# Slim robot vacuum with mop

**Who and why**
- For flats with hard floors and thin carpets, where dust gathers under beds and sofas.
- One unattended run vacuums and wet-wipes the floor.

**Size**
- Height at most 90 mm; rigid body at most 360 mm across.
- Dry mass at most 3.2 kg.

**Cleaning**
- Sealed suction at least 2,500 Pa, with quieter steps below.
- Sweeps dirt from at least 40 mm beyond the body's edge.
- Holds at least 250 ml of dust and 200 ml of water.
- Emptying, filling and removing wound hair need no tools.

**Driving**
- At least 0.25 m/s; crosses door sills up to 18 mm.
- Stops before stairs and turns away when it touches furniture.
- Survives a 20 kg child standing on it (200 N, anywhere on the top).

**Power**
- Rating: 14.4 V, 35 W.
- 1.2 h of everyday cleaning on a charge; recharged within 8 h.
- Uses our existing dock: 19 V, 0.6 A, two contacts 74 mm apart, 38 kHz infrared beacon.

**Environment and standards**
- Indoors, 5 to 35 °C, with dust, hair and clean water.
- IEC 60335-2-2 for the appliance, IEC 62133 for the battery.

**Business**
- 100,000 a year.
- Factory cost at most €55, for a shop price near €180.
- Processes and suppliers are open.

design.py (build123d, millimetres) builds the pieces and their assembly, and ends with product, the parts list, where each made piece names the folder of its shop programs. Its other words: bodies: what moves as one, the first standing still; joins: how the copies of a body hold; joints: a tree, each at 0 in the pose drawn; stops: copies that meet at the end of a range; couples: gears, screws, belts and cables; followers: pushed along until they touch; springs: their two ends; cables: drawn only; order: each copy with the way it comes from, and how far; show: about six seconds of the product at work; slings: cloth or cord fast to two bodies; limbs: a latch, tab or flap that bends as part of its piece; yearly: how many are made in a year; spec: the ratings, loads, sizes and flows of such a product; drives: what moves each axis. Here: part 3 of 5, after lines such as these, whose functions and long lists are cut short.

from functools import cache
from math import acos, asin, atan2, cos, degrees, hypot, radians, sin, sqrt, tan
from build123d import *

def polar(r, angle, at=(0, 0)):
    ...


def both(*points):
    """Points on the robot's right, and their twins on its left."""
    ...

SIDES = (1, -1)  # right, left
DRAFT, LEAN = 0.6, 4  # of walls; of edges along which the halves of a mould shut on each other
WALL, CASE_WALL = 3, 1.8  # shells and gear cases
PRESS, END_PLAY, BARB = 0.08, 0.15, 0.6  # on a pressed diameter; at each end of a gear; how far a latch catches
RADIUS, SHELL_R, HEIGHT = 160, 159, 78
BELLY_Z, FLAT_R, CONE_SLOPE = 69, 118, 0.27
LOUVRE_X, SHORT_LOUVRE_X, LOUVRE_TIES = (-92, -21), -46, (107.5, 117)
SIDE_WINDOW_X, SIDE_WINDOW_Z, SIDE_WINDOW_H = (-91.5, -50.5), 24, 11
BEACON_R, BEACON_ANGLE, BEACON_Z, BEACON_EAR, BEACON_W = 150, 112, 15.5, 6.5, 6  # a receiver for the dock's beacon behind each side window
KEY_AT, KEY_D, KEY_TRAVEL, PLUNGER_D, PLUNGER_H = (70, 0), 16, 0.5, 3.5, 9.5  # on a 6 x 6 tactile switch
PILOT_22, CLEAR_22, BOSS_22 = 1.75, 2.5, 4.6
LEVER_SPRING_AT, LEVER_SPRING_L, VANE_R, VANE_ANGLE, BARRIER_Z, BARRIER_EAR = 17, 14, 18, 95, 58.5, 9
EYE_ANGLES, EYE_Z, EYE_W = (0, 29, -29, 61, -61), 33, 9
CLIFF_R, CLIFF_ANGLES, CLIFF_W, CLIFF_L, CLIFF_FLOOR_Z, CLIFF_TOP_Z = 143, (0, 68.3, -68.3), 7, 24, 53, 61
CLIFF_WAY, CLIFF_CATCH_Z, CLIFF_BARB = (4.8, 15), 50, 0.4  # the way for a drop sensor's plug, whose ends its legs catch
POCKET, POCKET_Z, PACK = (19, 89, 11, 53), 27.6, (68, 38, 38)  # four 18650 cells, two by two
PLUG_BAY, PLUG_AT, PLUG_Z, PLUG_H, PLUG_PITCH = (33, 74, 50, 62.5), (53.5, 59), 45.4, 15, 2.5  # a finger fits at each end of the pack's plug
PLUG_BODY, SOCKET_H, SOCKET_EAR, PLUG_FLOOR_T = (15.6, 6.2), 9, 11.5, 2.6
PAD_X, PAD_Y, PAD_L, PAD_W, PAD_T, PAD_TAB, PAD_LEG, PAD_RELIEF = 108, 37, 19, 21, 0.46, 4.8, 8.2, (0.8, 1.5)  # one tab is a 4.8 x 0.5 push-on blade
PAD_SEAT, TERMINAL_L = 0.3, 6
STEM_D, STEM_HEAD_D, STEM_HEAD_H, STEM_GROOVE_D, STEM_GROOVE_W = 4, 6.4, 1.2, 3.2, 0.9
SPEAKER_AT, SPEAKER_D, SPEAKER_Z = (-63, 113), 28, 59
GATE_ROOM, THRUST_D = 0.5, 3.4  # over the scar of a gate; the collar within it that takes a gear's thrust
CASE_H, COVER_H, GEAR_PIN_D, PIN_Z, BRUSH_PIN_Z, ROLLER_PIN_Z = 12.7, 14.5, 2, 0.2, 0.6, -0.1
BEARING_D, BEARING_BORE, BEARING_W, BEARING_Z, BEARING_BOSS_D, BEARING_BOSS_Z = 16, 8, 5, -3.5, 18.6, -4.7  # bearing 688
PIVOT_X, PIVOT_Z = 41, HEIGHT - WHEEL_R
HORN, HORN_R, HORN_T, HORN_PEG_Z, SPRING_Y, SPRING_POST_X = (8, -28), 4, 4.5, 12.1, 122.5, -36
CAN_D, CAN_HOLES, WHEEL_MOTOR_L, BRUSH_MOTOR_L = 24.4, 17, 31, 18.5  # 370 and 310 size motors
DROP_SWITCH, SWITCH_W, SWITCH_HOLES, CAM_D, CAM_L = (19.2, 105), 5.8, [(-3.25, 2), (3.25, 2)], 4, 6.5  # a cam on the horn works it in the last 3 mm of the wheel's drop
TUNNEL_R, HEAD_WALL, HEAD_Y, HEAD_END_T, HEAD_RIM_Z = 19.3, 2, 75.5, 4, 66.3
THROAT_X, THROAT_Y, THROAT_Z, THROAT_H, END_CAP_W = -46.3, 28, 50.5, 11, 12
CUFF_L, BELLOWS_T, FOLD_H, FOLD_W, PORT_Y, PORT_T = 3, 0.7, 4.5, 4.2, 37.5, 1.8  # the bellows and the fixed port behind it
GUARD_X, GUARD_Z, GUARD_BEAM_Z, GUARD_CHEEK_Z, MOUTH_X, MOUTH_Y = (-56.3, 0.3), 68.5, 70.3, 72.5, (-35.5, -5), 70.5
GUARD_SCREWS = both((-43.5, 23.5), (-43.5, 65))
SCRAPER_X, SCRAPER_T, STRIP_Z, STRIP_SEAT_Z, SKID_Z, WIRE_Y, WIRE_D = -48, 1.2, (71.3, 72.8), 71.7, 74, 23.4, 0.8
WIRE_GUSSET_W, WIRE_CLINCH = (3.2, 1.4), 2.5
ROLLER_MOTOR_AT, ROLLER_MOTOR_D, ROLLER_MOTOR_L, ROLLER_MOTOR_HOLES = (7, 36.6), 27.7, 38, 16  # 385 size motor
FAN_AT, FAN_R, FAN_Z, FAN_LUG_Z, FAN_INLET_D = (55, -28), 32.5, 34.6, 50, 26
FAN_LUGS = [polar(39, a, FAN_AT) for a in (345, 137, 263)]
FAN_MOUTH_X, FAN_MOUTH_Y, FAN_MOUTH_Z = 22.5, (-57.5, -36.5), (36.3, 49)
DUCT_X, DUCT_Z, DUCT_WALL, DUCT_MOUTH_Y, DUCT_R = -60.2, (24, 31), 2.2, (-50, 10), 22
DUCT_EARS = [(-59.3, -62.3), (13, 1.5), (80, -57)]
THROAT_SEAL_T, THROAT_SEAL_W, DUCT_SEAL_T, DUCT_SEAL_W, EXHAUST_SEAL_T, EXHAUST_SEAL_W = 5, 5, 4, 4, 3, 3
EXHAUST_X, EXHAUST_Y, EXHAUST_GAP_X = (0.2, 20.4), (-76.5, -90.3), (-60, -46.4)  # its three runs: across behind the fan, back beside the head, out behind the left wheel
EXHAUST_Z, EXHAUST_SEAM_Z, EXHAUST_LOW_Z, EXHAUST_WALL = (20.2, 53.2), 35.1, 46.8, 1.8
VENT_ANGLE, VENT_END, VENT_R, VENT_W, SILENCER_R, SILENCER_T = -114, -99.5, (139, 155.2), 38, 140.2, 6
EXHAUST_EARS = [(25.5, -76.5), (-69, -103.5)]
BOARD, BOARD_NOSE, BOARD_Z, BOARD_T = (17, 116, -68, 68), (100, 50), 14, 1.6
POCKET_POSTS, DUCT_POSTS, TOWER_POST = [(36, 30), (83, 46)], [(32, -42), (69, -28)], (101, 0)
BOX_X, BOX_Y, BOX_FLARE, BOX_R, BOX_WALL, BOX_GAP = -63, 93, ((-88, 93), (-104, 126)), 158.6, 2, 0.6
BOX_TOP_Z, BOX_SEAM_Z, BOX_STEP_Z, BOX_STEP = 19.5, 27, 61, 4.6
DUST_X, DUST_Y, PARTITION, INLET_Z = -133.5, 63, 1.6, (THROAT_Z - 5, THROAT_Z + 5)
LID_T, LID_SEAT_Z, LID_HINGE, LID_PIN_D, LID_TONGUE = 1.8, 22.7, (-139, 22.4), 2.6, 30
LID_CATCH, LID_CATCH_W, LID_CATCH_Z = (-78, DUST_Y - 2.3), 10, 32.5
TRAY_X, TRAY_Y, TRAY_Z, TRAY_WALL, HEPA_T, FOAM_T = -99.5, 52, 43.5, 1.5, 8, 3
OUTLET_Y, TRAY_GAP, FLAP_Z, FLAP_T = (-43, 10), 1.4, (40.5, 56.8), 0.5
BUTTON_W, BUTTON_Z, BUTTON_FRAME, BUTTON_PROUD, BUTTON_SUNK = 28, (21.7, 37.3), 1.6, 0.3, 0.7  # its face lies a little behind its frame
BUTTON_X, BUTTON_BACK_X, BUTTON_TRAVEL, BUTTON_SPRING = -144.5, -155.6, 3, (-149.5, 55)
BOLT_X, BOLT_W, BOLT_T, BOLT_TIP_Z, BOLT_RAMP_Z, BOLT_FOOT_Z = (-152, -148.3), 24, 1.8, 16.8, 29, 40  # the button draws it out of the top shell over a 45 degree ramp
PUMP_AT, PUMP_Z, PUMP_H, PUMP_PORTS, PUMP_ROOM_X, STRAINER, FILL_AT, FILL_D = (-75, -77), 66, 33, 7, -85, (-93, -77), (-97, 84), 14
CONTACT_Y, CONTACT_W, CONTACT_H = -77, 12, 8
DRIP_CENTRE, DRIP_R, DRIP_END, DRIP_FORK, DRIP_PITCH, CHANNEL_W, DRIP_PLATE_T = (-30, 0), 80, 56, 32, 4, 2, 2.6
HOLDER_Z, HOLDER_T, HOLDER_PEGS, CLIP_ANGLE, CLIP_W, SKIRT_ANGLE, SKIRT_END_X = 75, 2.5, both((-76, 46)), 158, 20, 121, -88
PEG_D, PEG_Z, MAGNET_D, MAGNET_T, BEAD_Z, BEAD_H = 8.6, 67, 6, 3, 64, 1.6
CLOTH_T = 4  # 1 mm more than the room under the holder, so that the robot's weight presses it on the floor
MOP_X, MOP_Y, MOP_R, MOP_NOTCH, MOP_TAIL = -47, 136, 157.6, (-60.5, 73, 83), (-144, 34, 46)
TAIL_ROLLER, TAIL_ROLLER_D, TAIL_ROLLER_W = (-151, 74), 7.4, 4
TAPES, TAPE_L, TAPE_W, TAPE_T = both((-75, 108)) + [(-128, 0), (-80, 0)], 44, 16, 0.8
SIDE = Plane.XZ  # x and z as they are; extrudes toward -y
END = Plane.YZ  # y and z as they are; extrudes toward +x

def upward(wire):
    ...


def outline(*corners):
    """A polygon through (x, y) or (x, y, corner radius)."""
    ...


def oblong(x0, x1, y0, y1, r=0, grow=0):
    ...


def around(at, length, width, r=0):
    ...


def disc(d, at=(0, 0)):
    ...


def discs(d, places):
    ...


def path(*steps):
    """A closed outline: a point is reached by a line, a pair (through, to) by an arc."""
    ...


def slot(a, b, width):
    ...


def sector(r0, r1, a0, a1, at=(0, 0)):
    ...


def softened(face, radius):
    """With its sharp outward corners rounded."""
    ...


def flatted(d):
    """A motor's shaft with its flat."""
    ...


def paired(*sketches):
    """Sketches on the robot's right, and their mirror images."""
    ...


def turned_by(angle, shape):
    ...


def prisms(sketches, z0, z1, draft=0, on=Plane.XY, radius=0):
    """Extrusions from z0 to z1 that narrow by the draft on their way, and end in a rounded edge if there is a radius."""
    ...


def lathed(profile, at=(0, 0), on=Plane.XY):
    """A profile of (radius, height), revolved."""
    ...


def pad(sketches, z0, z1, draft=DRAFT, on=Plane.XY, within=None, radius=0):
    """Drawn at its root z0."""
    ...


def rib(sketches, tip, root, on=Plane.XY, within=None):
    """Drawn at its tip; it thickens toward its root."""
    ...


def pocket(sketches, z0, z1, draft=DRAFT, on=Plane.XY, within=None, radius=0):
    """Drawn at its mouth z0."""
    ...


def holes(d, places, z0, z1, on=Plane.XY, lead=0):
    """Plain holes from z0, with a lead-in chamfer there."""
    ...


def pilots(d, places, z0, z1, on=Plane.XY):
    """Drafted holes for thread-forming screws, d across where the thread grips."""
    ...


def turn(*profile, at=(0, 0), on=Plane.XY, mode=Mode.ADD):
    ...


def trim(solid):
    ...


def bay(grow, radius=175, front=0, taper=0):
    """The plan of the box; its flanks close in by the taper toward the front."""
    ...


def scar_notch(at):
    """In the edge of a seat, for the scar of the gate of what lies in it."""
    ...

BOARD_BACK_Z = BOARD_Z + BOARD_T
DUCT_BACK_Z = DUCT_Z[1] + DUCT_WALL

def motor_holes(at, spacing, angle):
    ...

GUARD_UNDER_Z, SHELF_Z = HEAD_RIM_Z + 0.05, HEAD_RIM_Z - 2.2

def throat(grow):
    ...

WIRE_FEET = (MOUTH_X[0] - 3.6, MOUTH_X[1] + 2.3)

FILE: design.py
def make_scraper():
    x, z = MOUTH_X[0], GUARD_BEAM_Z
    with BuildPart() as scraper:
        lip = outline((SCRAPER_X, z), (x - 0.4, z), (x + 1.8, HEIGHT - 3.5), (x + 0.9, HEIGHT - 3.1), (x - 1.1, z + SCRAPER_T), (SCRAPER_X, z + SCRAPER_T))
        pad(lip, -MOUTH_Y, MOUTH_Y, 0, SIDE)
        holes(6.1, GUARD_SCREWS, z, z + 2)
        pocket(paired(oblong(WIRE_FEET[0] - 0.55, x + 5, WIRE_Y - 0.7, WIRE_Y + 0.7)), 80, 65, 0)
    return scraper.part


def make_scraper_strip():
    with BuildPart() as strip:  # its sleeves stand on the guard, and set how far the scraper is squeezed
        pad(oblong(SCRAPER_X, MOUTH_X[0] - 1.8, -MOUTH_Y, MOUTH_Y, 1), *STRIP_Z, 0)
        pad(discs(6, GUARD_SCREWS), STRIP_Z[0], GUARD_BEAM_Z, 0)
        pad(paired(oblong(-46.3, -41.5, 48, 61, 1)), STRIP_Z[1], SKID_Z, 30)  # skids, higher than the sunk screws' heads
        pocket(discs(4.5, GUARD_SCREWS), SKID_Z, STRIP_SEAT_Z, 0)
        holes(CLEAR_22, GUARD_SCREWS, STRIP_SEAT_Z, GUARD_BEAM_Z)
    return strip.part


WIRE_R, WIRE_TOP, WIRE_KNEE_X, WIRE_FALL = 1, GUARD_BEAM_Z + 0.5, -11, 8
WIRE_FOOT_Z, WIRE_CLINCH_Z = GUARD_UNDER_Z + 0.2, GUARD_UNDER_Z - WIRE_D / 2 - 0.05


def wire_corners(front_foot):
    x0, x1 = WIRE_FEET
    return [(x0, WIRE_FOOT_Z), (x0, WIRE_TOP), (WIRE_KNEE_X, WIRE_TOP), (x1, WIRE_TOP - (x1 - WIRE_KNEE_X) * tan(radians(WIRE_FALL))), (x1, front_foot)]


def bent_wire(corners):
    with BuildPart() as wire:
        with BuildLine(SIDE):
            FilletPolyline(*corners, radius=WIRE_R)
        with BuildSketch(Plane((WIRE_FEET[0], 0, WIRE_FOOT_Z))):
            Circle(WIRE_D / 2)
        sweep()
    return wire.part


def make_guard_wire():
    """Its rear end lies under the scraper's strip; its front end is clinched behind the guard."""
    return bent_wire([*wire_corners(WIRE_CLINCH_Z), (WIRE_FEET[1] - WIRE_CLINCH, WIRE_CLINCH_Z)])


# Air path


PORT_X = DUCT_X + PORT_T


def make_bellows():
    x0, x1 = PORT_X + CUFF_L, THROAT_X
    mid = (x0 + x1) / 2
    stations = [(PORT_X, 0), (x0, 0), (mid - FOLD_W / 2, FOLD_H), (mid + FOLD_W / 2, FOLD_H), (x1, 0), (x1 + CUFF_L, 0)]
    shifts = [0, -1, -1, 1, 1, 0]
    with BuildPart() as bellows:  # a cuff on the fixed port, one on the head's throat, and a fold between them, which takes 0.7 N of the 1.2 N with which the head sinks to the floor
        for wall, mode in ((BELLOWS_T, Mode.ADD), (0, Mode.SUBTRACT)):
            loft([END.offset(x + shift * 0.55 * wall) * throat(HEAD_WALL + 0.06 + rise + wall) for (x, rise), shift in zip(stations, shifts)], ruled=True, mode=mode)
    return bellows.part


def make_dirt_port():
    with BuildPart() as port:  # its legs stand on the chassis' floor, and the fan's duct keeps it in its grooves
        low, high, leg = DUCT_Z[1] + DUCT_SEAL_W - 0.45, BELLY_Z - WALL, PORT_Y - 6
        pad(oblong(-PORT_Y, PORT_Y, low, high, 1) - oblong(-leg, leg, high - 4, high + 2, 1), DUCT_X, PORT_X, 0, END)
        pad(throat(HEAD_WALL + 0.03), PORT_X, PORT_X + CUFF_L, on=END)
        pocket(throat(0), DUCT_X, PORT_X + CUFF_L, on=END)
    return port.part


def make_throat_seal():
    with BuildPart() as ring:
        with BuildSketch():
            SlotOverall(2 * (THROAT_Y + THROAT_SEAL_W), THROAT_H + 2 * THROAT_SEAL_W)
            SlotOverall(2 * THROAT_Y, THROAT_H, mode=Mode.SUBTRACT)
        extrude(amount=THROAT_SEAL_T)
    return ring.part


def make_duct_seal():
    width, height = DUCT_MOUTH_Y[1] - DUCT_MOUTH_Y[0], DUCT_Z[1] - DUCT_Z[0]
    with BuildPart() as ring:
        with BuildSketch():
            RectangleRounded(width + 2 * DUCT_SEAL_W, height + 2 * DUCT_SEAL_W, 1 + DUCT_SEAL_W)
            RectangleRounded(width, height, 1, mode=Mode.SUBTRACT)
        extrude(amount=DUCT_SEAL_T)
    return ring.part


def make_fan_seal():
    with BuildPart() as ring:
        with BuildSketch():
            Circle(FAN_INLET_D / 2 + 6)
            Circle(FAN_INLET_D / 2 + 1, mode=Mode.SUBTRACT)
        extrude(amount=2)
    return ring.part


def duct_outline(grow, mouth=DUCT_X):
    (x, y), r, (y0, y1) = FAN_AT, DUCT_R + grow, DUCT_MOUTH_Y
    return path((mouth, y0 - grow), (x, y - r), ((x + r, y), (x, y + r)), (-15 + grow / 4, y + r), (-45 + grow / 4, y1 + grow), (mouth, y1 + grow))


def duct_flange():
    return oblong(DUCT_X, DUCT_X + 1.8, DUCT_MOUTH_Y[0] - DUCT_SEAL_W, DUCT_MOUTH_Y[1] + DUCT_SEAL_W)


def make_duct():
    z0, z1 = DUCT_Z
    with BuildPart() as duct:
        pad(duct_outline(DUCT_WALL), z0, DUCT_BACK_Z)
        pad(duct_flange(), z0, z1 + DUCT_SEAL_W - 0.5)
        pad([slot(DUCT_EARS[0], (-50, -46), 5.6), slot(DUCT_EARS[1], (DUCT_EARS[1][0], -20), 7), slot(DUCT_EARS[2], FAN_AT, 7)], DUCT_BACK_Z, DUCT_BACK_Z - 2.5, 0)
        pocket(duct_outline(0, DUCT_X - 2), z0, z1, radius=1.1)
        holes(FAN_INLET_D + 2, [FAN_AT], DUCT_BACK_Z, z1 - 1, lead=0.4)
        holes(CLEAR_22, DUCT_EARS, DUCT_BACK_Z, z0)
    return duct.part


def make_duct_cover():
    z0 = DUCT_Z[0]
    with BuildPart() as lid:
        pad(duct_outline(DUCT_WALL), z0, z0 - DUCT_WALL, 0)
        pad(duct_flange(), z0, z0 - DUCT_SEAL_W)
        pad(duct_outline(-0.15, DUCT_X + 3) - duct_outline(-1.3, DUCT_X), z0 - 1, z0 + 0.8, 0)  # locates it for welding
        rib(discs(BOSS_22, DUCT_POSTS), BOARD_BACK_Z, z0 - 1)
        pilots(PILOT_22, DUCT_POSTS, BOARD_BACK_Z, z0 - 1.5)
    return lid.part


def at_vent(r, across):
    return polar(across, VENT_ANGLE + 90, polar(r, VENT_ANGLE))


def exhaust_plan(inset):
    """From the fan's mouth to the left louvres, along which it spreads and is open."""
    (x0, x1), (y0, y1), (gap0, gap1), half = EXHAUST_X, EXHAUST_Y, EXHAUST_GAP_X, VENT_W / 2
    start = FAN_MOUTH_Y[1] + EXHAUST_SEAL_W
    plan = outline((x0, start), (x0, y0, 1), (gap0 + 10, y0), (gap0, y0 - 11), (gap0, -100, 1), at_vent(VENT_R[0], -half), at_vent(170, -half), polar(170, VENT_END), polar(SILENCER_R + SILENCER_T, VENT_END),
                   (*at_vent(SILENCER_R + SILENCER_T - 1.5, half), 1), (*at_vent(VENT_R[0], half), 1), (gap1, -129.5), (gap1, y1 - 3, 1), (gap1 + 3, y1, 1), (x1 - 9, y1), (x1 - 4.6, y1 + 4.6), (x1 - 4.6, y0 - 4.6, 1), (x1, y0), (x1, start))
    return upward(plan.outer_wire().offset_2d(-inset, Kind.INTERSECTION)) if inset else plan


def exhaust_hull(inset, *runs):
    """Each run is an area, and the height that the duct reaches there; the inside has round corners."""
    plan = lambda area: (exhaust_plan(inset) & area).face()
    return [solid for area, z in runs for solid in prisms(softened(plan(area), 1.2) if inset else plan(area), EXHAUST_SEAM_Z, z + (inset if z < EXHAUST_SEAM_Z else -inset), DRAFT, radius=inset / 2)]


def exhaust_mouth(grow=0):
    return oblong(EXHAUST_X[1] - 3, EXHAUST_X[1] + 1, FAN_MOUTH_Y[0] - grow, FAN_MOUTH_Y[1] + grow)


def filter_pegs():
    """They keep the filter in."""
    return discs(2.4, [at_vent(SILENCER_R + SILENCER_T + 1.3, way * 5) for way in SIDES])


def make_exhaust_duct():
    def hull(inset):
        mouth, back = oblong(-170, 170, FAN_MOUTH_Y[0] - EXHAUST_SEAL_W, 0, 0, -inset), oblong(-180, -4, -180, 0, 0, -inset)
        return exhaust_hull(inset, (oblong(-180, 170, -180, 0), EXHAUST_LOW_Z), (mouth, FAN_MOUTH_Z[1] + 2.2), (back, EXHAUST_Z[1]))

    with BuildPart() as duct:  # its roof dips under the head's pivot
        add(hull(0))
        add(hull(EXHAUST_WALL), mode=Mode.SUBTRACT)
        pad(filter_pegs(), EXHAUST_Z[1] - 1, EXHAUST_SEAM_Z + 4)
        pocket(exhaust_mouth(), EXHAUST_SEAM_Z, FAN_MOUTH_Z[1])
        pocket(disc(340) - disc(2 * VENT_R[1] - 2.6), EXHAUST_Z[1] - EXHAUST_WALL, 60, -DRAFT)  # for the chassis' rim
        trim(prisms(disc(2 * VENT_R[1]), EXHAUST_SEAM_Z, 60, DRAFT)[0])
    return duct.part


def make_exhaust_tray():
    seam, deep = EXHAUST_SEAM_Z, DUCT_MOUTH_Y[0] - DUCT_WALL - 0.6
    hull = lambda inset: exhaust_hull(inset, (oblong(-180, 170, -180, deep - inset), EXHAUST_Z[0]))
    with BuildPart() as tray:  # its shelf lies on the fan's duct
        add(hull(0))
        pad(exhaust_plan(0) & oblong(-170, 170, deep - 2, 0), seam, seam - EXHAUST_WALL, 0)
        pad([slot(EXHAUST_EARS[0], (EXHAUST_X[1] - 3, EXHAUST_EARS[0][1] + 4), 7), slot(EXHAUST_EARS[1], (EXHAUST_GAP_X[0] - 2, -109), 7)], seam, seam - 2.5, 0)
        add(hull(EXHAUST_WALL), mode=Mode.SUBTRACT)
        pad(exhaust_mouth(-0.15) & (exhaust_plan(0) - exhaust_plan(EXHAUST_WALL)), seam, FAN_MOUTH_Z[0], 0)  # a sill in the mouth, and tongues along the walls, locate it for welding
        for run in (oblong(-36, -16, -100, 0), oblong(-170, 0, -118, -106)):
            rib((exhaust_plan(1) - exhaust_plan(EXHAUST_WALL + 1.2)) & run, seam, EXHAUST_Z[0] + 1)
            pad((exhaust_plan(EXHAUST_WALL + 0.15) - exhaust_plan(EXHAUST_WALL + 1.2)) & run, seam, seam + 1.2, 0)
        pad(filter_pegs(), EXHAUST_Z[0] + 1, seam - 4)
        holes(CLEAR_22, EXHAUST_EARS, seam, seam - 3)
        pocket([turned_by(-a, around((VENT_R[1], 0), 4.4, 3)) for a in LOUVRE_TIES], EXHAUST_Z[0], seam, 0)
        pocket(turned_by(-BEACON_ANGLE, oblong(BEACON_R - 0.2, RADIUS, -BEACON_W / 2 - 0.5, BEACON_W / 2 + 0.5)), EXHAUST_Z[0], seam, 0)
        trim(prisms(disc(2 * VENT_R[1] + 0.05), seam + 2, 0, DRAFT)[0])
    return tray.part


def make_exhaust_seal():
    with BuildPart() as ring:
        pad(oblong(*FAN_MOUTH_Y, *FAN_MOUTH_Z, 1 + EXHAUST_SEAL_W, EXHAUST_SEAL_W) - oblong(*FAN_MOUTH_Y, *FAN_MOUTH_Z, 1), 0, EXHAUST_SEAL_T, 0)
    return ring.part


def make_exhaust_filter():
    with BuildPart() as foam:  # open-cell foam, which quiets the air
        half = VENT_W / 2 - EXHAUST_WALL - 0.2
        pad(oblong(-half, half, EXHAUST_Z[0] + EXHAUST_WALL, EXHAUST_Z[1] - EXHAUST_WALL, 0.5), 0, SILENCER_T, 0)
    return foam.part


def board_corners():
    x0, x1, y0, y1 = BOARD
    nx, ny = BOARD_NOSE
    return [(x0, y0), (nx, y0), (nx, -ny - 4), (x1, -ny + 4), (x1, ny - 4), (nx, ny + 4), (nx, y1), (x0, y1)]


BOARD_SCREWS = POCKET_POSTS + DUCT_POSTS + [TOWER_POST]


def make_main_board():
    with BuildPart() as board:  # its parts face the top cover; it lies turned over about x
        with BuildSketch():
            Polygon(*board_corners(), align=None)
            with Locations(*((x, -y) for x, y in BOARD_SCREWS)):
                Circle(2.7 / 2, mode=Mode.SUBTRACT)
        extrude(amount=BOARD_T)
    return board.part


# Dust and water box

BOX_FLOOR_Z = BELLY_Z - BOX_WALL
BOX_INNER_X = BOX_X - BOX_WALL
DRIP_FORKS = [180 + way * DRIP_FORK for way in SIDES]
DRIPS = [polar(DRIP_R + DRIP_PITCH, a + way * DRIP_FORK / 2, DRIP_CENTRE) for a in DRIP_FORKS for way in SIDES]
DRIP_PEGS = [polar(DRIP_R - DRIP_PITCH, 150, DRIP_CENTRE), polar(DRIP_R + DRIP_PITCH, 233, DRIP_CENTRE)]
PORTS = [(PUMP_AT[0] + way * PUMP_PORTS / 2, PUMP_AT[1]) for way in SIDES]  # delivery, suction
TRAY_FRONT = BOX_INNER_X - TRAY_GAP
FOAM_Z = TRAY_Z - TRAY_WALL - FOAM_T
HEPA_Z = FOAM_Z - HEPA_T


def box_plan(inset):
    return bay(-inset, BOX_R - inset, -inset)


def box_foot(inset):
    """The plan of its narrower foot, taken at the seam."""
    step = BOX_STEP - (BOX_STEP_Z - BOX_SEAM_Z) * tan(radians(DRAFT))
    return bay(-step - inset, BOX_R - step - inset, -inset)


def dust_chamber(grow, front=BOX_INNER_X):
    return outline((front, -DUST_Y - grow), (front, DUST_Y + grow), (DUST_X - grow, DUST_Y + grow, 3 + grow), (DUST_X - grow, -DUST_Y - grow, 3 + grow))


def button_room(grow):
    return oblong(-170, BUTTON_X + 0.4 + grow, -BUTTON_W / 2 - 3.6 - grow, BUTTON_W / 2 + 3.6 + grow)


def partitions():
    """The walls between dust, water, pump and button, as they meet at the weld."""
    pump = oblong(PUMP_ROOM_X - PARTITION, PUMP_ROOM_X, -BOX_Y + 1, -DUST_Y - 1)
    walls = (dust_chamber(PARTITION, BOX_X - 1) - dust_chamber(0, 0)) + pump + (button_room(PARTITION) - button_room(0))
    return walls & box_plan(1)


def button_window():
    return oblong(-170, -152, -BUTTON_W / 2 - 0.15, BUTTON_W / 2 + 0.15)


def inlet():
    return oblong(2 - THROAT_Y, THROAT_Y - 2, *INLET_Z, 4.5)


def outlet():
    return oblong(BOX_INNER_X - 0.5, BOX_X + 1, *OUTLET_Y)


def make_box_body():
    hull = lambda inset: prisms(box_plan(inset), BOX_SEAM_Z, BOX_STEP_Z - inset, DRAFT)[0] + prisms(box_foot(inset), BOX_SEAM_Z, BELLY_Z - inset, DRAFT)[0]
    with BuildPart() as box:
        # The step round the foot, and the chambers for dust, water, pump and button, all with round inside corners
        pad(box_foot(0), BOX_SEAM_Z, BELLY_Z)
        pad(disc(2 * RADIUS + 20), BOX_SEAM_Z, BOX_STEP_Z, 0)
        fillet(box.faces().filter_by(Plane.XY).sort_by(Axis.Z)[1].inner_wires()[0].edges(), 0.8)
        trim(prisms(box_plan(0), BOX_SEAM_Z, BELLY_Z + 1, DRAFT)[0])
        for plan, floor in ((box_foot(BOX_WALL), BOX_FLOOR_Z), (box_plan(BOX_WALL), BOX_STEP_Z - BOX_WALL)):
            for room in (plan - partitions()).faces():
                pocket(softened(room, 1.6), BOX_SEAM_Z, floor, radius=1)

        # Ribs under and round the filter tray, sockets for the mop holder's pegs and magnets, the post for the bolt's spring and the pump's seat
        rib([oblong(BOX_INNER_X - 22, BOX_X - 1, y - 0.6, y + 0.6) for y in (-36, 36)], TRAY_Z, BELLY_Z - 1)
        rib(paired(oblong(TRAY_X - 1.4, TRAY_X - 0.05, TRAY_Y - 7, DUST_Y + 1)), BOX_SEAM_Z + 0.5, BELLY_Z - 1)
        rib(paired(*(oblong(x, x + 1.3, TRAY_Y + 0.3, DUST_Y + 1) for x in (-71, -92))), TRAY_Z - 7, BELLY_Z - 1)
        rib(discs(PEG_D + 3, HOLDER_PEGS), PEG_Z - 1.6, BELLY_Z - 1)
        rib(discs(MAGNET_D + 3.2, HOLDER_PEGS), PEG_Z - MAGNET_T - 1.4, PEG_Z - 1)
        holes(PEG_D + 0.3, HOLDER_PEGS, BELLY_Z, PEG_Z, lead=0.4)
        holes(MAGNET_D + 0.06, HOLDER_PEGS, PEG_Z, PEG_Z - MAGNET_T)
        spring = (BUTTON_SPRING[0], 0)
        rib(disc(7.4, spring), BUTTON_SPRING[1], BELLY_Z, within=hull(1))
        pad(disc(4.4, spring), BUTTON_SPRING[1] + 1, BUTTON_SPRING[1] - 3)
        pocket(disc(4, spring), BELLY_Z, BUTTON_SPRING[1] + 1)
        rib(paired(*(oblong(x, x + 1.2, BOLT_W / 2 + 0.35, BUTTON_W / 2 + 4.3) for x in (-154.6, -149))), BUTTON_Z[1] + 0.2, BELLY_Z, within=hull(1))  # the button slides on them, and the bolt between them
        rib(paired(oblong(BUTTON_X - 1.6, BUTTON_X + 1, 7.4, 8.6)), BOLT_FOOT_Z + BUTTON_TRAVEL + 0.03, BELLY_Z - 1)  # the bolt's stop
        pad(around(PUMP_AT, 15, 12, 2), BELLY_Z - 1, PUMP_Z)
        holes(3.15, PORTS, PUMP_Z, BELLY_Z)
        holes(2.55, DRIP_PEGS, BELLY_Z, BELLY_Z - 0.9)
        holes(4.6, PORTS, PUMP_Z, PUMP_Z + 1.25)  # each squeezes a 3 x 1 O-ring by 20 %
        holes(1, [(STRAINER[0] + dx, STRAINER[1]) for dx in (-2.4, 0, 2.4)], BELLY_Z, 65)  # finer than the outlets

        # Dirt inlet, air outlet, and notches for the button and the pump's contacts
        pocket(inlet(), BOX_X + 3, BOX_INNER_X - 1, 0, END)
        pocket(outlet(), DUCT_Z[1], 20, -DRAFT)
        pocket(button_window(), BUTTON_Z[1] + 0.2, 20, -DRAFT)
        pocket(around((BOX_X - 1, CONTACT_Y), 5, CONTACT_W + 0.1), BOX_SEAM_Z + CONTACT_H, 20, -DRAFT)

        # Beads that the mop holder's clips snap over
        r = BOX_R - BOX_STEP
        bead = lathed(outline((r - 1, BEAD_Z - BEAD_H - 1), (r + BEAD_H, BEAD_Z), (r + BEAD_H, BEAD_Z + 0.4), (r - 1, BEAD_Z + 4)))
        pad([turned_by(side * CLIP_ANGLE, oblong(140, 170, -7, 7)) for side in SIDES], 60, 70, 0, within=bead)
    return box.part


def lid_outline(grow):
    return outline((BOX_X + 5 * grow, -DUST_Y - 1.2 - grow), (BOX_X + 5 * grow, DUST_Y + 1.2 + grow), (DUST_X - 1.2 - grow, DUST_Y + 1.2 + grow, 4 + grow), (DUST_X - 1.2 - grow, -DUST_Y - 1.2 - grow, 4 + grow))


def dust_opening():
    return oblong(DUST_X + 2.4, BOX_INNER_X, 2.4 - DUST_Y, DUST_Y - 2.4, 1.5)


def plug_tab(length, width):
    return slot(FILL_AT, (FILL_AT[0] + FILL_D / 2 + length, FILL_AT[1]), width)


def hinge_cap_outline(grow):
    return oblong(LID_HINGE[0] - 6, DUST_X - 1.6, -LID_TONGUE - 7, LID_TONGUE + 7, 0, grow)


def make_box_top():
    under = BOX_TOP_Z + BOX_WALL
    hx, hz = LID_HINGE
    with BuildPart() as top:
        pad(box_plan(0), BOX_SEAM_Z, BOX_TOP_Z)
        for room in (box_plan(BOX_WALL) - partitions()).faces():
            pocket(softened(room, 1.6), BOX_SEAM_Z, under, radius=0 if room.is_inside((BUTTON_X - 3, 0, 0)) else 1)  # the bolt's shoulder lies in the corner of its chamber

        # Tongues that locate it in the body for the weld
        for side in SIDES:
            corner = lambda grow: oblong(-144, -93, side * (DUST_Y + 6), side * 170, 0, grow) - oblong(-110, -80, 0, side * (100 - grow))
            pad((box_plan(1.5) - box_plan(BOX_WALL + 1.4)) & corner(1), under - 0.5, BOX_SEAM_Z)
            pad((softened(box_plan(BOX_WALL + 0.15), 1.6) - box_plan(BOX_WALL + 1.25)) & corner(0), BOX_SEAM_Z, BOX_SEAM_Z + 1.5)

        # Sunk seats for the dust lid, its hinge and the fill plug
        pad(lid_outline(1.9) & box_plan(1), under - 0.5, LID_SEAT_Z + 1.7, 0)
        pad(oblong(hx - 4.6, DUST_X, -LID_TONGUE - 6.5, LID_TONGUE + 6.5), under - 0.5, BOX_SEAM_Z - 0.8)
        pad(disc(FILL_D + 9, FILL_AT), under - 0.5, under + 1.5, 0)
        pad(plug_tab(11, 11), under - 0.5, under + 2.7)
        pad(disc(FILL_D + 3.6, FILL_AT), under, BOX_SEAM_Z - 1)

        # Skirts that the lid's latches catch, finger hollows beside them, and two stepped ribs that hold the pump down
        cx, cy = LID_CATCH
        hollow = lambda grow: paired(oblong(cx - 7, cx + 7, DUST_Y + 1.3, DUST_Y + 12, 1 + grow, grow))
        pad(hollow(1.7), under - 0.5, LID_SEAT_Z + 3.5)
        rib(paired(oblong(cx - LID_CATCH_W / 2 - 1, cx + LID_CATCH_W / 2 + 1, cy, DUST_Y - 0.4)), LID_CATCH_Z, LID_SEAT_Z + 1)
        for near, tip in ((3, PUMP_Z - PUMP_H - 0.05), (5.2, PUMP_Z - PUMP_H + 3)):
            rib([oblong(PUMP_AT[0] - 0.7, PUMP_AT[0] + 0.7, PUMP_AT[1] + way * near, PUMP_AT[1] + way * 8) for way in SIDES], tip, under - 0.5 if near < 5 else tip - 3.5)
        pocket(hollow(0), BOX_TOP_Z, LID_SEAT_Z + 1.8)
        pocket(lid_outline(0.3), BOX_TOP_Z, LID_SEAT_Z)
        pocket(dust_opening(), 18, BOX_SEAM_Z, 0)
        pocket(hinge_cap_outline(0.1) + turned_by(90, scar_notch((0, 6 - hx))), BOX_TOP_Z, hz - LID_PIN_D / 2 - 0.15, 0)
        pocket(oblong(hx - 3.1, DUST_X - 1.2, -LID_TONGUE - 0.3, LID_TONGUE + 0.3), BOX_TOP_Z, hz + 2.2)
        pocket(slot((hx, hz), (hx, 10), LID_PIN_D + 0.3), -LID_TONGUE - 5, LID_TONGUE + 5, 0, SIDE)
        pocket(disc(FILL_D + 5.4, FILL_AT) + plug_tab(11, 7.6), BOX_TOP_Z, BOX_TOP_Z + 1.6, 0)
        pocket(plug_tab(11, 7.6) - disc(FILL_D + 11, FILL_AT), BOX_TOP_Z, BOX_TOP_Z + 3, 0)
        pocket(disc(FILL_D, FILL_AT), BOX_TOP_Z, BOX_SEAM_Z)

        pocket(outlet(), DUCT_Z[0] + 0.4, 30, 0)
        pocket(button_window(), under, 30, -DRAFT)
        pocket(oblong(*BOLT_X, -BOLT_W / 2, BOLT_W / 2, 0, 0.2), 18, 23, 0)
    return top.part


def make_dust_lid():
    hx, hz = LID_HINGE
    z = BOX_TOP_Z + 0.1
    with BuildPart() as lid:
        pad(lid_outline(0), z, z + LID_T, 0)
        pad(path((hx + 6, z), (hx + 6, z + LID_T), (hx + 1.7, z + LID_T), (hx + 1.7, hz), ((hx, hz + 1.7), (hx - 1.7, hz)), (hx - 1.6, z + 1.2), (hx - 0.6, z)), -LID_TONGUE, LID_TONGUE, 0, SIDE)
        pad(disc(LID_PIN_D, LID_HINGE), -LID_TONGUE - 4.7, LID_TONGUE + 4.7, 0, SIDE)

        # Ribs that stiffen it and hold the filter down
        rib(paired(oblong(TRAY_X + 4, TRAY_FRONT - 4, TRAY_Y - 4.8, TRAY_Y - 3.6)), HEPA_Z - 0.1, z + 1)
        rib([oblong(-86, -84.7, 4 - TRAY_Y, TRAY_Y - 4), oblong(-117, -115.7, 5 - DUST_Y, DUST_Y - 5)], LID_SEAT_Z + 4, z + 1)

        # Two latches with 45 degree ramps, and an ear beside each to lift it by
        (cx, cy), cz = LID_CATCH, LID_CATCH_Z + 0.05
        pad(paired(oblong(cx - 6, cx + 6, DUST_Y - 1, DUST_Y + 5, 1.5)), z, z + LID_T, 0)
        latch = outline((cy - 1.8, z + 1), (cy - 0.3, z + 1), (cy - 0.3, cz - 0.3), (cy + BARB, cz + BARB), (cy + BARB, cz + BARB + 0.35), (cy - 0.6, cz + 2.8), (cy - 1.6, cz + 2.8))
        pad(latch, -170, 0, 0, END, within=prisms(around((cx, 0), LID_CATCH_W, 170), z + 1, 40, DRAFT)[0])
        pad(latch.mirror(Plane.YZ), -170, 0, 0, END, within=prisms(around((cx, 0), LID_CATCH_W, 170), z + 1, 40, DRAFT)[0])
    return lid.part


def make_lid_seal():
    with BuildPart() as seal:  # soft foam; it also closes the top of the filter tray
        front = BOX_X - 1.2
        windows = [oblong(DUST_X + 2.4, TRAY_X - 1.5, 2.2 - DUST_Y, DUST_Y - 2.2, 1.5), oblong(TRAY_X + 2.5, TRAY_FRONT - 2, 2.5 - TRAY_Y, TRAY_Y - 2.5, 1.5)]
        windows += paired(oblong(TRAY_X + 2.5, TRAY_FRONT - 2, TRAY_Y + 1, DUST_Y - 2.2, 1))
        pad(lid_outline(0) - windows - oblong(front, 0, -100, 100), 0, 2, 0)
    return seal.part


def make_hinge_cap():
    with BuildPart() as cap:
        pad(hinge_cap_outline(0) - oblong(LID_HINGE[0] - 3.1, 0, -LID_TONGUE - 0.3, LID_TONGUE + 0.3), BOX_TOP_Z, LID_HINGE[1] - LID_PIN_D / 2 - 0.15, 0)
    return cap.part


def tray_outline(grow):
    return oblong(TRAY_X, TRAY_FRONT, -TRAY_Y, TRAY_Y, 3 + grow, grow)


def make_filter_tray():
    with BuildPart() as tray:
        pad(tray_outline(0), LID_SEAT_Z, TRAY_Z)
        pocket(tray_outline(-TRAY_WALL), LID_SEAT_Z, TRAY_Z - TRAY_WALL)
        pocket([around(((TRAY_X + TRAY_FRONT) / 2, 24.5 * (k - 1.5)), 26, 22, 2) for k in range(4)], TRAY_Z, TRAY_Z - 2, 0)
        pocket(oblong(TRAY_FRONT - 3, BOX_X, *OUTLET_Y), DUCT_Z[1], 20, -DRAFT)
    return tray.part


def make_tray_seal():
    depth = DUCT_Z[1] - LID_SEAT_Z
    with BuildPart() as seal:  # round the outlet, between tray and wall, so that no air passes the filters by
        pad(oblong(OUTLET_Y[0] - 4, OUTLET_Y[1] + 4, 0, depth + 4) - oblong(*OUTLET_Y, -1, depth), 0, 2, 0)
    return seal.part


def make_foam_filter():
    with BuildPart() as foam:
        pad(tray_outline(-TRAY_WALL - 0.3), 0, FOAM_T, 0)
    return foam.part


def make_hepa_filter():
    with BuildPart() as hepa:  # pleated paper in a frame, whose foam edge seals in the tray and is drawn squeezed
        pad(tray_outline(0.02 - TRAY_WALL - (HEPA_Z - LID_SEAT_Z) * tan(radians(DRAFT))), 0, HEPA_T)
        for face, shift in ((0, 0), (HEPA_T, 2)):
            pleats = [outline((y - 1.6, face), (y + 1.6, face), (y, abs(face - HEPA_T + 1))) for y in (4 * k - 45 + shift for k in range(23))]
            pocket(pleats, TRAY_X + 3.2, TRAY_FRONT - 3.2, 0, END)
    return hepa.part


def make_inlet_flap():
    with BuildPart() as flap:  # glued along the edge nearest the lid; it hangs shut, and the air bends it open
        with BuildSketch():
            RectangleRounded(2 * THROAT_Y + 4, FLAP_Z[1] - FLAP_Z[0], 1.5)
        extrude(amount=FLAP_T)
    return flap.part


def make_release_button():
    (z0, z1), half = BUTTON_Z, BUTTON_W / 2
    shell = lambda r0, r1, draft=0, z=0: prisms(sector(r0, r1, 170, 190), z, 60, draft)[0]
    with BuildPart() as button:
        # A face that follows the box's wall, in a raised frame
        pad(oblong(-half, half, z0, z1, 1.2), BUTTON_BACK_X, -162, on=END, within=shell(150, BOX_R + BUTTON_PROUD))
        pocket(oblong(-half, half, z0, z1, 0.5, -BUTTON_FRAME), -160, BUTTON_BACK_X, on=END, within=shell(BOX_R + BUTTON_PROUD - BUTTON_SUNK, 165))

        # Cheeks that guide and stop it, wings that keep it in, and the finger that pushes the bolt's ramp
        end = BUTTON_X + 0.27 - BUTTON_TRAVEL
        pad([oblong(side * (half - BUTTON_FRAME), side * (half - 0.05), z0 + 0.05, z1 - 0.05, 0.6) for side in SIDES], BUTTON_BACK_X - 0.5, end, on=END)
        pad([oblong(side * (half - 1), side * (half + 1.9), BOX_SEAM_Z + 1, z1 - 1) for side in SIDES], BUTTON_BACK_X + 1.6, -157, 0, END, within=shell(150, BOX_R - BOX_WALL - 0.02, DRAFT, BOX_SEAM_Z))
        x, z = polar(5, 135, (BUTTON_X - BOLT_T - 0.02, BOLT_RAMP_Z))
        finger = outline((BUTTON_BACK_X - 0.5, z - 0.07), (x + 0.05, z - 0.05), (x - 1.7, z + 1.7), (BUTTON_BACK_X - 0.5, z + 1.77))
        pad(finger, -8, 8, 0, SIDE, within=prisms(oblong(-7, 7, z0, z1), BUTTON_BACK_X - 0.5, BUTTON_X, DRAFT, END)[0])
    return button.part


def make_box_bolt():
    (x0, x1), front, back = BOLT_X, BUTTON_X, BUTTON_X - BOLT_T
    top, foot, run = BOX_TOP_Z + BOX_WALL + 0.02, BOLT_FOOT_Z - BOLT_T, 6
    knee, heel = BOLT_RAMP_Z + 0.75, 2.8 - BOX_R
    with BuildPart() as bolt:  # a bevelled nose, a shoulder, the ramp, and a foot for the spring
        profile = outline((x0, BOLT_TIP_Z), (x0 + 0.7, BOLT_TIP_Z), (x1, BOX_TOP_Z + 0.2), (x1, top), (front, top), (front, knee), (front - run, knee + run, 1), (front - run, foot, 0.8), (front - 0.1, foot), (front - 0.1, BOLT_FOOT_Z),
                          (heel, BOLT_FOOT_Z), (heel, foot), (back - run, foot, 0.8), (back - run, BOLT_RAMP_Z + run), (back, BOLT_RAMP_Z, 1), (back, top + BOLT_T, 1), (x0, top + BOLT_T))
        for side in SIDES:
            pad(profile, 0, side * BOLT_W / 2, on=SIDE)
        pad(disc(4.4, (BUTTON_SPRING[0], 0)), BOLT_FOOT_Z - 0.5, BOLT_FOOT_Z + 2.5, 3)
    return bolt.part


def make_fill_plug():
    r = FILL_D / 2
    with BuildPart() as plug:  # with a tab to pull, and a pinhole that lets air in as the pump draws
        turn((0, 0.1), (r + 2.5, 0.1), (r + 2.5, 1.6), (r + 0.4, 1.6), (r + 0.35, 5.5), (r - 0.6, 6.5), (r - 1.7, 6.5), (r - 1.8, 2), (0, 2))
        pad(Pos(-FILL_AT[0], -FILL_AT[1]) * plug_tab(6, 7), 0.1, 1.6, 0)
        holes(1.3, [(0, 0)], 0, 3)
    return plug.part


def drip_track(radius, a0, a1, width):
    """An arc with round ends."""
    at = lambda r, a: polar(r, a, DRIP_CENTRE)
    r0, r1, mid = radius - width / 2, radius + width / 2, (a0 + a1) / 2
    return path(at(r1, a0), (at(r1, mid), at(r1, a1)), (polar(width / 2, a1 + 90, at(radius, a1)), at(r0, a1)), (at(r0, mid), at(r0, a0)), (polar(width / 2, a0 - 90, at(radius, a0)), at(r1, a0)))

def make_drip_plate():
    feed, fork, drip = (DRIP_R + k * DRIP_PITCH for k in (-1, 0, 1))
    inlet_end, strainer = polar(feed, 180 + DRIP_END, DRIP_CENTRE), (STRAINER[0] - 2.4, STRAINER[1])
    link = lambda r0, r1, a: slot(polar(r0, a, DRIP_CENTRE), polar(r1, a, DRIP_CENTRE), CHANNEL_W - 0.2)
    with BuildPart() as plate:  # flat and bevelled, it is the skid on which the tail lands when the mop is off
        for plan in (drip_track(DRIP_R, 186 - DRIP_END, 180 + DRIP_END, 18), slot(PORTS[0], strainer, 10), slot(PORTS[0], inlet_end, 9)):
            pad(plan, BELLY_Z, BELLY_Z + 0.8, 0)
            pad(plan, BELLY_Z + 0.8, BELLY_Z + DRIP_PLATE_T, 45)

        # From the strainer to the pump; from the pump to the middle, where the way forks twice, so that it is as long to each of the four outlets
        channels = [slot(PORTS[1], strainer, 3), slot(PORTS[0], inlet_end, 3), drip_track(feed, 180, 180 + DRIP_END, CHANNEL_W), link(feed, fork, 180), drip_track(fork, *DRIP_FORKS[::-1], CHANNEL_W)]
        for a in DRIP_FORKS:
            channels += [link(fork, drip, a), drip_track(drip, a - DRIP_FORK / 2, a + DRIP_FORK / 2, CHANNEL_W)]
        pocket(channels, BELLY_Z, BELLY_Z + 1.2, 0)
        holes(1.2, DRIPS, BELLY_Z, HOLDER_Z)
        pad(discs(2.4, DRIP_PEGS), BELLY_Z, BELLY_Z - 0.8)  # they locate it for welding
    return plate.part


# Mop


def mop_outline(grow):
    x, y0, y1 = MOP_NOTCH
    half = [(x + grow, y0 - grow / 2, 4), (MOP_X + grow, y1 - grow / 2, 5), (MOP_X + grow, MOP_Y + grow, 7), (-170, MOP_Y + grow)]
    return (outline(*half, *((p[0], -p[1], *p[2:]) for p in half[::-1])) & disc(2 * (MOP_R + grow))).face()


CLIP_Z = (BOX_STEP_Z + 1, HOLDER_Z - HOLDER_T)
SKIRT_T = 1.8


def make_mop_holder():
    under = HOLDER_Z - HOLDER_T
    tx, tz = TAIL_ROLLER
    with BuildPart() as holder:
        pad(mop_outline(0), under, HOLDER_Z, 0)
        rib(mop_outline(-0.1) - mop_outline(-1.6), BELLY_Z + 0.3, under + 1)
        slant = outline((-170, BOX_STEP_Z + 1), (SKIRT_END_X, BOX_STEP_Z + 1), (SKIRT_END_X + 6, BELLY_Z + 0.3), (SKIRT_END_X + 9, BELLY_Z + 0.3), (SKIRT_END_X + 9, HOLDER_Z), (-170, HOLDER_Z))
        rib(sector(MOP_R - SKIRT_T, MOP_R - 0.15, SKIRT_ANGLE, 360 - SKIRT_ANGLE), BOX_STEP_Z + 1, under + 1, within=prisms(slant, -170, 170, on=SIDE)[0])
        pocket([turned_by(side * CLIP_ANGLE, oblong(150, 170, -CLIP_W / 2 - 0.3, CLIP_W / 2 + 0.3)) for side in SIDES], under, 55, -DRAFT)

        # Pegs that locate it and carry a magnet each, ribs that stand on the box, collars that take the drips, beds for the tapes
        rib(discs(PEG_D, HOLDER_PEGS), PEG_Z + 0.05, under + 1)
        holes(MAGNET_D + 0.06, HOLDER_PEGS, PEG_Z, PEG_Z + 0.05 + MAGNET_T)
        pocket(discs(5, HOLDER_PEGS), HOLDER_Z, PEG_Z + MAGNET_T + 1.6)
        rib([sector(96, 97.3, 135, 225, DRIP_CENTRE), sector(62, 63.3, 150, 210, DRIP_CENTRE)], BELLY_Z, under + 1)
        rib(discs(8, DRIPS), BELLY_Z + DRIP_PLATE_T + 0.1, under + 1)
        holes(5, DRIPS, BELLY_Z, HOLDER_Z)
        pocket([around(at, TAPE_W + 0.6, TAPE_L + 0.6, 2) for at in TAPES], HOLDER_Z, HOLDER_Z - TAPE_T, 0)

        # Seat of the tail roller
        rib(around((tx, 0), 5, 14), tz - 2.6, under + 1)
        pocket(around((tx, 0), TAIL_ROLLER_D + 1.4, TAIL_ROLLER_W + 2 * GATE_ROOM), HOLDER_Z, 70.5, 0)
        pocket(slot((tx, tz), (tx, 80), 1.5), -5.1, 5.1, 0, SIDE)
    return holder.part


def make_holder_clip():
    z0, z1 = CLIP_Z
    r, back, barb = MOP_R - 0.1, MOP_R - 1.1, BOX_R - BOX_STEP + BEAD_H - 0.75
    with BuildPart() as clip:
        # A foot, welded to the holder, and an arm whose barb meets the bead on the box at 45 degrees
        profile = outline((r, z1), (r, z0), (r - 1.4, z0), (barb, BEAD_Z - 1.2), (barb, BEAD_Z - 0.8), (back, BEAD_Z - 0.8 + back - barb), (back, z1 - 1.2), (r - 2.4, z1 - 1.2), (r - 2.4, z1))
        pad(oblong(140, 170, -CLIP_W / 2, CLIP_W / 2), 55, 80, 0, within=lathed(profile))
    return clip.part


def make_tail_roller():
    r, half = TAIL_ROLLER_D / 2, TAIL_ROLLER_W / 2
    with BuildPart() as roller:
        turn((0.85, -half), (r - 0.6, -half), ((r, 0), (r - 0.6, half)), (0.85, half))
    return roller.part


def make_mop_cloth():
    x, y0, y1 = MOP_TAIL
    with BuildPart() as cloth:
        notch = outline((x, -y0, 3), (x, y0, 3), (x - 16, 2 * y1 - y0 - 4), (-175, y1 + 10), (-175, -y1 - 10), (x - 16, y0 + 4 - 2 * y1))
        plan = (mop_outline(0) - notch).face()
        pad(plan.fillet_2d(8, [v for v in plan.vertices() if abs(hypot(v.X, v.Y) - MOP_R) < 0.01 and abs(v.Y) > 1]), 0, CLOTH_T, 0)
    return cloth.part


# Bought parts, to their catalogue sizes


@cache
def pan_screw(d, length, head_d, head_h, point):
    with BuildPart() as screw:
        tip = [(0.1 * d, -length), (d / 2, 0.8 * d - length)] if point else [(0.38 * d, -length), (d / 2, 0.12 * d - length)]
        turn((0, -length), *tip, (d / 2, 0), (head_d / 2, 0), (head_d / 2, 0.55 * head_h), ((0.44 * head_d, 0.83 * head_h), (0.32 * head_d, head_h)), (0, head_h))
        pocket(around((0, 0), d, 0.22 * d) + around((0, 0), 0.22 * d, d), head_h, 0.45 * head_h, 0)
    return screw.part


def make_short_screw():
    return pan_screw(2.2, 6.5, 4.2, 1.83, True)


def make_small_screw():
    return pan_screw(2.2, 9.5, 4.2, 1.83, True)


def make_switch_screw():
    return pan_screw(2.2, 13, 4.2, 1.83, True)


def make_body_screw():
    return pan_screw(2.9, 9.5, 5.5, 2.41, True)


def make_motor_screw():
    return pan_screw(3, 4, 5.6, 2.4, False)


def make_roller_motor_screw():
    return pan_screw(2.5, 4, 5, 2.1, False)


def make_wheel_screw():
    return pan_screw(3, 8, 5.6, 2.4, False)


def ring(outer, inner, z0, z1):
    with BuildPart() as part:
        with BuildSketch(Plane.XY.offset(z0)):
            Circle(outer / 2)
            Circle(inner / 2, mode=Mode.SUBTRACT)
        extrude(amount=z1 - z0)
    return part.part


def dowel(d, length):
    with BuildPart() as pin:
        Cylinder(d / 2, length, align=(Align.CENTER, Align.CENTER, Align.MIN))
        chamfer(pin.edges().filter_by(GeomType.CIRCLE), d / 10)
    return pin.part


def make_washer():
    return ring(6, 2.7, 0, 0.5)


def make_gear_pin():
    return dowel(GEAR_PIN_D, 14)


def make_caster_axle():
    with BuildPart() as pin:  # its grooves swell the end that goes in last
        add(dowel(2.5, 26))
        turn((0, 0.25), (1.295, 0.25), (1.295, 3), (1.25, 3.6), (0, 3.6))
    return pin.part


def make_tail_axle():
    return dowel(1.5, 10)


def make_bearing_outer():
    return ring(BEARING_D, 10.7, 0, BEARING_W)


def make_bearing_inner():
    return ring(10.6, BEARING_BORE, 0, BEARING_W)


def o_ring(bore, cord):
    with BuildPart() as part:
        Torus((bore + cord) / 2, cord / 2)
    return part.part


def make_stem_ring():
    return o_ring(STEM_GROOVE_D, 0.7)


def make_pump_seal():
    return o_ring(3, 1)


def make_magnet():
    with BuildPart() as magnet:
        Cylinder(MAGNET_D / 2, MAGNET_T, align=(Align.CENTER, Align.CENTER, Align.MIN))
        chamfer(magnet.edges().filter_by(GeomType.CIRCLE), 0.15)
    return magnet.part


def motor_can(d, length, boss_d, shaft_d, spacing, thread):
    with BuildPart() as can:
        r, bore = d / 2, shaft_d / 2 + 0.03
        turn((bore, 1.6), (boss_d / 2, 1.6), (boss_d / 2, 0), (r - 0.6, 0), (r, -0.6), (r, -length), (3.2, -length), (3.2, -length - 1), (bore, -length - 1))
        holes(thread, motor_holes((0, 0), spacing, 0), 0, -3.5)
        pad([around((0, way * (r - 3)), 2, 0.5) for way in SIDES], -length, -length - 1.5, 0)  # terminals
    return can.part


def motor_shaft(d, z0, z1):
    with BuildPart() as shaft:
        pad(disc(d), z0, 1.8, 0)
        pad(flatted(d), 1.8, z1, 0)
    return shaft.part


def make_wheel_motor():
    return motor_can(CAN_D, WHEEL_MOTOR_L, 6.4, 2, CAN_HOLES, 3)


def make_wheel_motor_shaft():
    return motor_shaft(2, -WHEEL_MOTOR_L - 6, 6)


def make_brush_motor():
    return motor_can(CAN_D, BRUSH_MOTOR_L, 6.4, 2, CAN_HOLES, 3)


def make_brush_motor_shaft():
    return motor_shaft(2, -BRUSH_MOTOR_L - 1, 6)


def make_roller_motor():
    return motor_can(ROLLER_MOTOR_D, ROLLER_MOTOR_L, 10, 2.3, ROLLER_MOTOR_HOLES, 2.5)


def make_roller_motor_shaft():
    return motor_shaft(2.3, -ROLLER_MOTOR_L - 1, 12.2)


def make_encoder_board():
    with BuildPart() as board:  # two Hall sensors and a six-way plug
        z = -WHEEL_MOTOR_L - 1.5
        pad(disc(22) - disc(4), z, z - 1, 0)
        pad([turned_by(a, around((7.6, 0), 1.6, 3)) for a in (45, 135)] + [around((0, -8), 9, 3.4)], z - 1, z - 4, 0)
    return board.part


def make_encoder_magnet():
    return ring(12, 2.03, -WHEEL_MOTOR_L - 6, -WHEEL_MOTOR_L - 3.2)


def make_fan():
    top = FAN_LUG_Z + 2 - FAN_Z
    lugs = [(x - FAN_AT[0], y - FAN_AT[1]) for x, y in FAN_LUGS]
    with BuildPart() as fan:
        mouth = lambda grow: oblong(FAN_MOUTH_X - FAN_AT[0], 0, FAN_MOUTH_Y[0] - FAN_AT[1] - grow, FAN_MOUTH_Y[1] - FAN_AT[1] + grow)
        pad([disc(2 * FAN_R), mouth(EXHAUST_SEAL_W - 0.2)], 0, top, 0)
        pad([slot((0, 0), at, 10) for at in lugs], top - 2, top, 0)
        turn((0, top), (16, top), (16, top + 9), (14, top + 11), (0, top + 11))
        pocket([disc(2 * FAN_R - 3), mouth(0)], FAN_MOUTH_Z[0] - FAN_Z, FAN_MOUTH_Z[1] - FAN_Z, 0)
        holes(FAN_INLET_D, [(0, 0)], 0, 2)
        holes(3.06, [(0, 0)], top - 3, top + 8)
        holes(6, lugs, top - 2, top)
    return fan.part


def make_fan_impeller():
    top = FAN_LUG_Z + 2 - FAN_Z
    with BuildPart() as impeller:
        turn((0, 6), (3, 6), (8, top - 5), (26, top - 5), (26, top - 3.8), (1.5, top - 3.8), (1.5, top + 7.9), (0, top + 7.9))
        pad([turned_by(40 * k, sector(19, 20, -52, 5, (0, 9))) & disc(52) for k in range(9)], top - 4.5, 3, 0)  # the blades curve backward as it turns toward the mouth
    return impeller.part


def make_fan_grommet():
    with BuildPart() as grommet:
        turn((2.05, -2.5), (4, -2.5), (4, 0), (3, 0), (3, 2), (4, 2), (4, 4.5), (2.05, 4.5))
    return grommet.part


def make_battery_pack():
    length, width, height = PACK
    with BuildPart() as pack:
        pad(around((0, height / 2), width, height, 9.3), -length / 2, length / 2, 0, END)
    return pack.part


PLUG_POLES = [(PLUG_PITCH * k, 0) for k in range(-2, 3)]


def plug_nose(grow):
    """A rib on one side keys it."""
    return around((0, 0), 13.2 + grow, 3.4 + grow) + around((-3.75, 1.8), 1.6 + grow, 1.2 + grow)


def make_battery_socket():
    with BuildPart() as socket:  # it goes in from inside, with its lead on, and its flange takes the pull
        pad(around((0, 0), *PLUG_BODY, 0.6), 0, SOCKET_H, 0)
        pad(slot((-SOCKET_EAR, 0), (SOCKET_EAR, 0), PLUG_BODY[1]), 0, -2, 0)
        pocket(plug_nose(0), SOCKET_H, SOCKET_H - 6, 0)
        holes(1.4, PLUG_POLES, -2, SOCKET_H)
        holes(CLEAR_22, [(way * SOCKET_EAR, 0) for way in SIDES], -2, 0)
    return socket.part


def make_battery_plug():
    with BuildPart() as plug:
        pad(plug_nose(0.04), SOCKET_H - 5.8, SOCKET_H, 0)
        pad(around((0, 0), *PLUG_BODY, 0.6), SOCKET_H, PLUG_H, 0)
        for z in (PLUG_H - 3, PLUG_H):  # ridges to pull it by
            pad(around((0, 0), PLUG_BODY[0] + 1.2, PLUG_BODY[1] - 2), z - 1, z, 0)
        holes(1.4, PLUG_POLES, 0, PLUG_H)
    return plug.part


def make_pad_terminal():
    with BuildPart() as terminal:
        pad(around((0, 0), PAD_TAB + 1, 2.2, 0.6), TERMINAL_L, 0, 0)
        pad(disc(2.2), 0, -5, 0)
        pocket(around((0, 0), PAD_TAB, PAD_T - 0.03), TERMINAL_L, 0.3, 0)
    return terminal.part


def make_drop_sensor():
    with BuildPart() as sensor:  # an infrared lamp and a receiver, with a baffle between them
        height = CLIFF_TOP_Z - 1.5 - CLIFF_FLOOR_Z - 1
        pad(around((0, 0), CLIFF_W - 0.1, CLIFF_L - 0.1, 1.5), 0, height, 0)
        pocket(paired(around((0, 5.6), 4.6, 9.6, 1)), height, height - 3, 0)
        for at in both((0, 5.6)):
            turn((0, height - 3), (1.5, height - 3), (1.5, height - 1.8), ((1.06, height - 0.74), (0, height - 0.3)), at=at)
        y, z = CLIFF_WAY[1] / 2 - 0.05, CLIFF_CATCH_Z - CLIFF_FLOOR_Z - 0.05
        pocket(paired(around((0, y - 0.4), 5, 2.8)), 0, 1.7, 0)
        for way in SIDES:  # two barbed legs
            leg = [(y, 1.8), (y, z), (y + CLIFF_BARB + 0.05, z), (y + CLIFF_BARB + 0.05, z - 0.4), (y - 0.3, z - 1.8), (y - 0.7, z - 1.8), (y - 0.7, 1.8)]
            pad(outline(*((way * u, v) for u, v in leg)), -1.8, 1.8, 0, END)
    return sensor.part


def make_obstacle_sensor():
    with BuildPart() as sensor:  # lamp, in a holder that straddles the wall
        pad([around((-1.2, 0), 5, EYE_W), around((-3.9, 0), 1.6, EYE_W + 6), around((0.55, 0), 1.5, EYE_W + 3)], -4, 4, 0)
        for at in ((-2.3, -1.7), (2.3, -1.7), (0, 2)):
            turn((0, 1), (1.5, 1), (1.5, 1.5), ((1.06, 2.56), (0, 3)), at=at, on=END)
    return sensor.part


def make_beacon_receiver():
    with BuildPart() as receiver:  # in a holder with two ears
        pad(slot((0, -BEACON_EAR), (0, BEACON_EAR), 5), 0, 2, 0)
        pad(oblong(0.3, 4, -BEACON_W / 2, BEACON_W / 2), 0, 12, 0)
        turn((0, 4), (2, 4), ((1.4, 4.8), (0.5, 5.3)), (0, 5.3), at=(0, SIDE_WINDOW_Z - BEACON_Z), on=END)
        holes(2.4, both((0, BEACON_EAR)), 0, 2)
    return receiver.part


def make_light_barrier():
    with BuildPart() as barrier:
        pad(around((0, 0), 12, 5), 0, -8.5, 0)
        pad(slot((-BARRIER_EAR, 0), (BARRIER_EAR, 0), 5), 0, -2, 0)
        pocket(around((0, 0), 4.4, 6), -3, -9, 0)
        holes(2.4, [(way * BARRIER_EAR, 0) for way in SIDES], 0, -2)
    return barrier.part


SWITCH_PIVOT, SWITCH_TIP, SWITCH_SWING = (5, 5.4), (-4, 12.6), 16


def make_drop_switch():
    with BuildPart() as switch:
        pad(around((0, 0), 12.8, SWITCH_W), 0, 6.5, 0)
        pocket(around((3, 0), 6, 2.5), 7, 4.4, 0)
        holes(0.9, [SWITCH_PIVOT], -3, 3, SIDE)
        holes(2.4, SWITCH_HOLES, -3, 3, SIDE)
    return switch.part


def make_drop_switch_lever():
    with BuildPart() as lever:
        pad([slot(SWITCH_PIVOT, SWITCH_TIP, 0.5), disc(1.4, SWITCH_TIP), disc(1.4, SWITCH_PIVOT)], -1.2, 1.2, 0, SIDE)
        pad(disc(0.8, SWITCH_PIVOT), -2.8, 2.8, 0, SIDE)
    return lever.part


def make_key_switch():
    with BuildPart() as switch:
        pad(around((0, 0), 6, 6), 0, 3.5, 0)
        holes(4.6, [(0, 0)], 2 - KEY_TRAVEL, 3)
        holes(PLUNGER_D + 0.1, [(0, 0)], 2, 4)
    return switch.part


def make_key_plunger():
    with BuildPart() as plunger:
        turn((0, 2), (2.2, 2), (2.2, 3), (PLUNGER_D / 2, 3), (PLUNGER_D / 2, PLUNGER_H - 0.2), (PLUNGER_D / 2 - 0.2, PLUNGER_H), (0, PLUNGER_H))
    return plunger.part


def make_speaker():
    with BuildPart() as speaker:
        r = SPEAKER_D / 2
        turn((0, -1.2), (4, -1.8), (r - 2, 0), (r, 0), (r, -2.5), (8, -3.5), (8, -5.5), (0, -5.5))
    return speaker.part


def make_pump():
    with BuildPart() as pump:
        pad(around((0, 0), 14, 12, 2), 0, -13, 0)
        pad(disc(12) & around((0, 0), 13, 10), -13, -PUMP_H, 0)
        pad([disc(3, (way * PUMP_PORTS / 2, 0)) - disc(1.6, (way * PUMP_PORTS / 2, 0)) for way in SIDES], 0, 3, 0)
    return pump.part


def make_box_contacts():
    with BuildPart() as block:
        pad([oblong(-BOX_WALL - 0.2, 0, -CONTACT_W / 2, CONTACT_W / 2), oblong(-BOX_WALL - 1.4, -BOX_WALL - 0.2, -CONTACT_W / 2 - 1.5, CONTACT_W / 2 + 1.5)], 0, CONTACT_H, 0)
    return block.part


def make_bay_contacts():
    with BuildPart() as block:
        pad([oblong(1, 3, -CONTACT_W / 2, CONTACT_W / 2), *(oblong(x0, x1, -CONTACT_W / 2 - 1.5, CONTACT_W / 2 + 1.5) for x0, x1 in ((0.4, 1), (3, 4.2)))], 0, CONTACT_H, 0)  # it straddles the wall
        pad(discs(2, [(-3, CONTACT_H / 2), (3, CONTACT_H / 2)]), 1, 0, 0, END)
    return block.part


def make_mop_tape():
    with BuildPart() as tape:
        pad(around((0, 0), TAPE_W, TAPE_L, 2), 0, TAPE_T, 0)
    return tape.part


# Coil springs, as (wire, outside diameter, active coils, free length, fitted length)

WHEEL_SPRING_X = (SPRING_POST_X - 2.95, PIVOT_X + HORN[0] + 2.95)  # its hooks go round the post and the horn's peg
WHEEL_SPRING = (0.8, 7, 50.25, 53, WHEEL_SPRING_X[1] - WHEEL_SPRING_X[0])
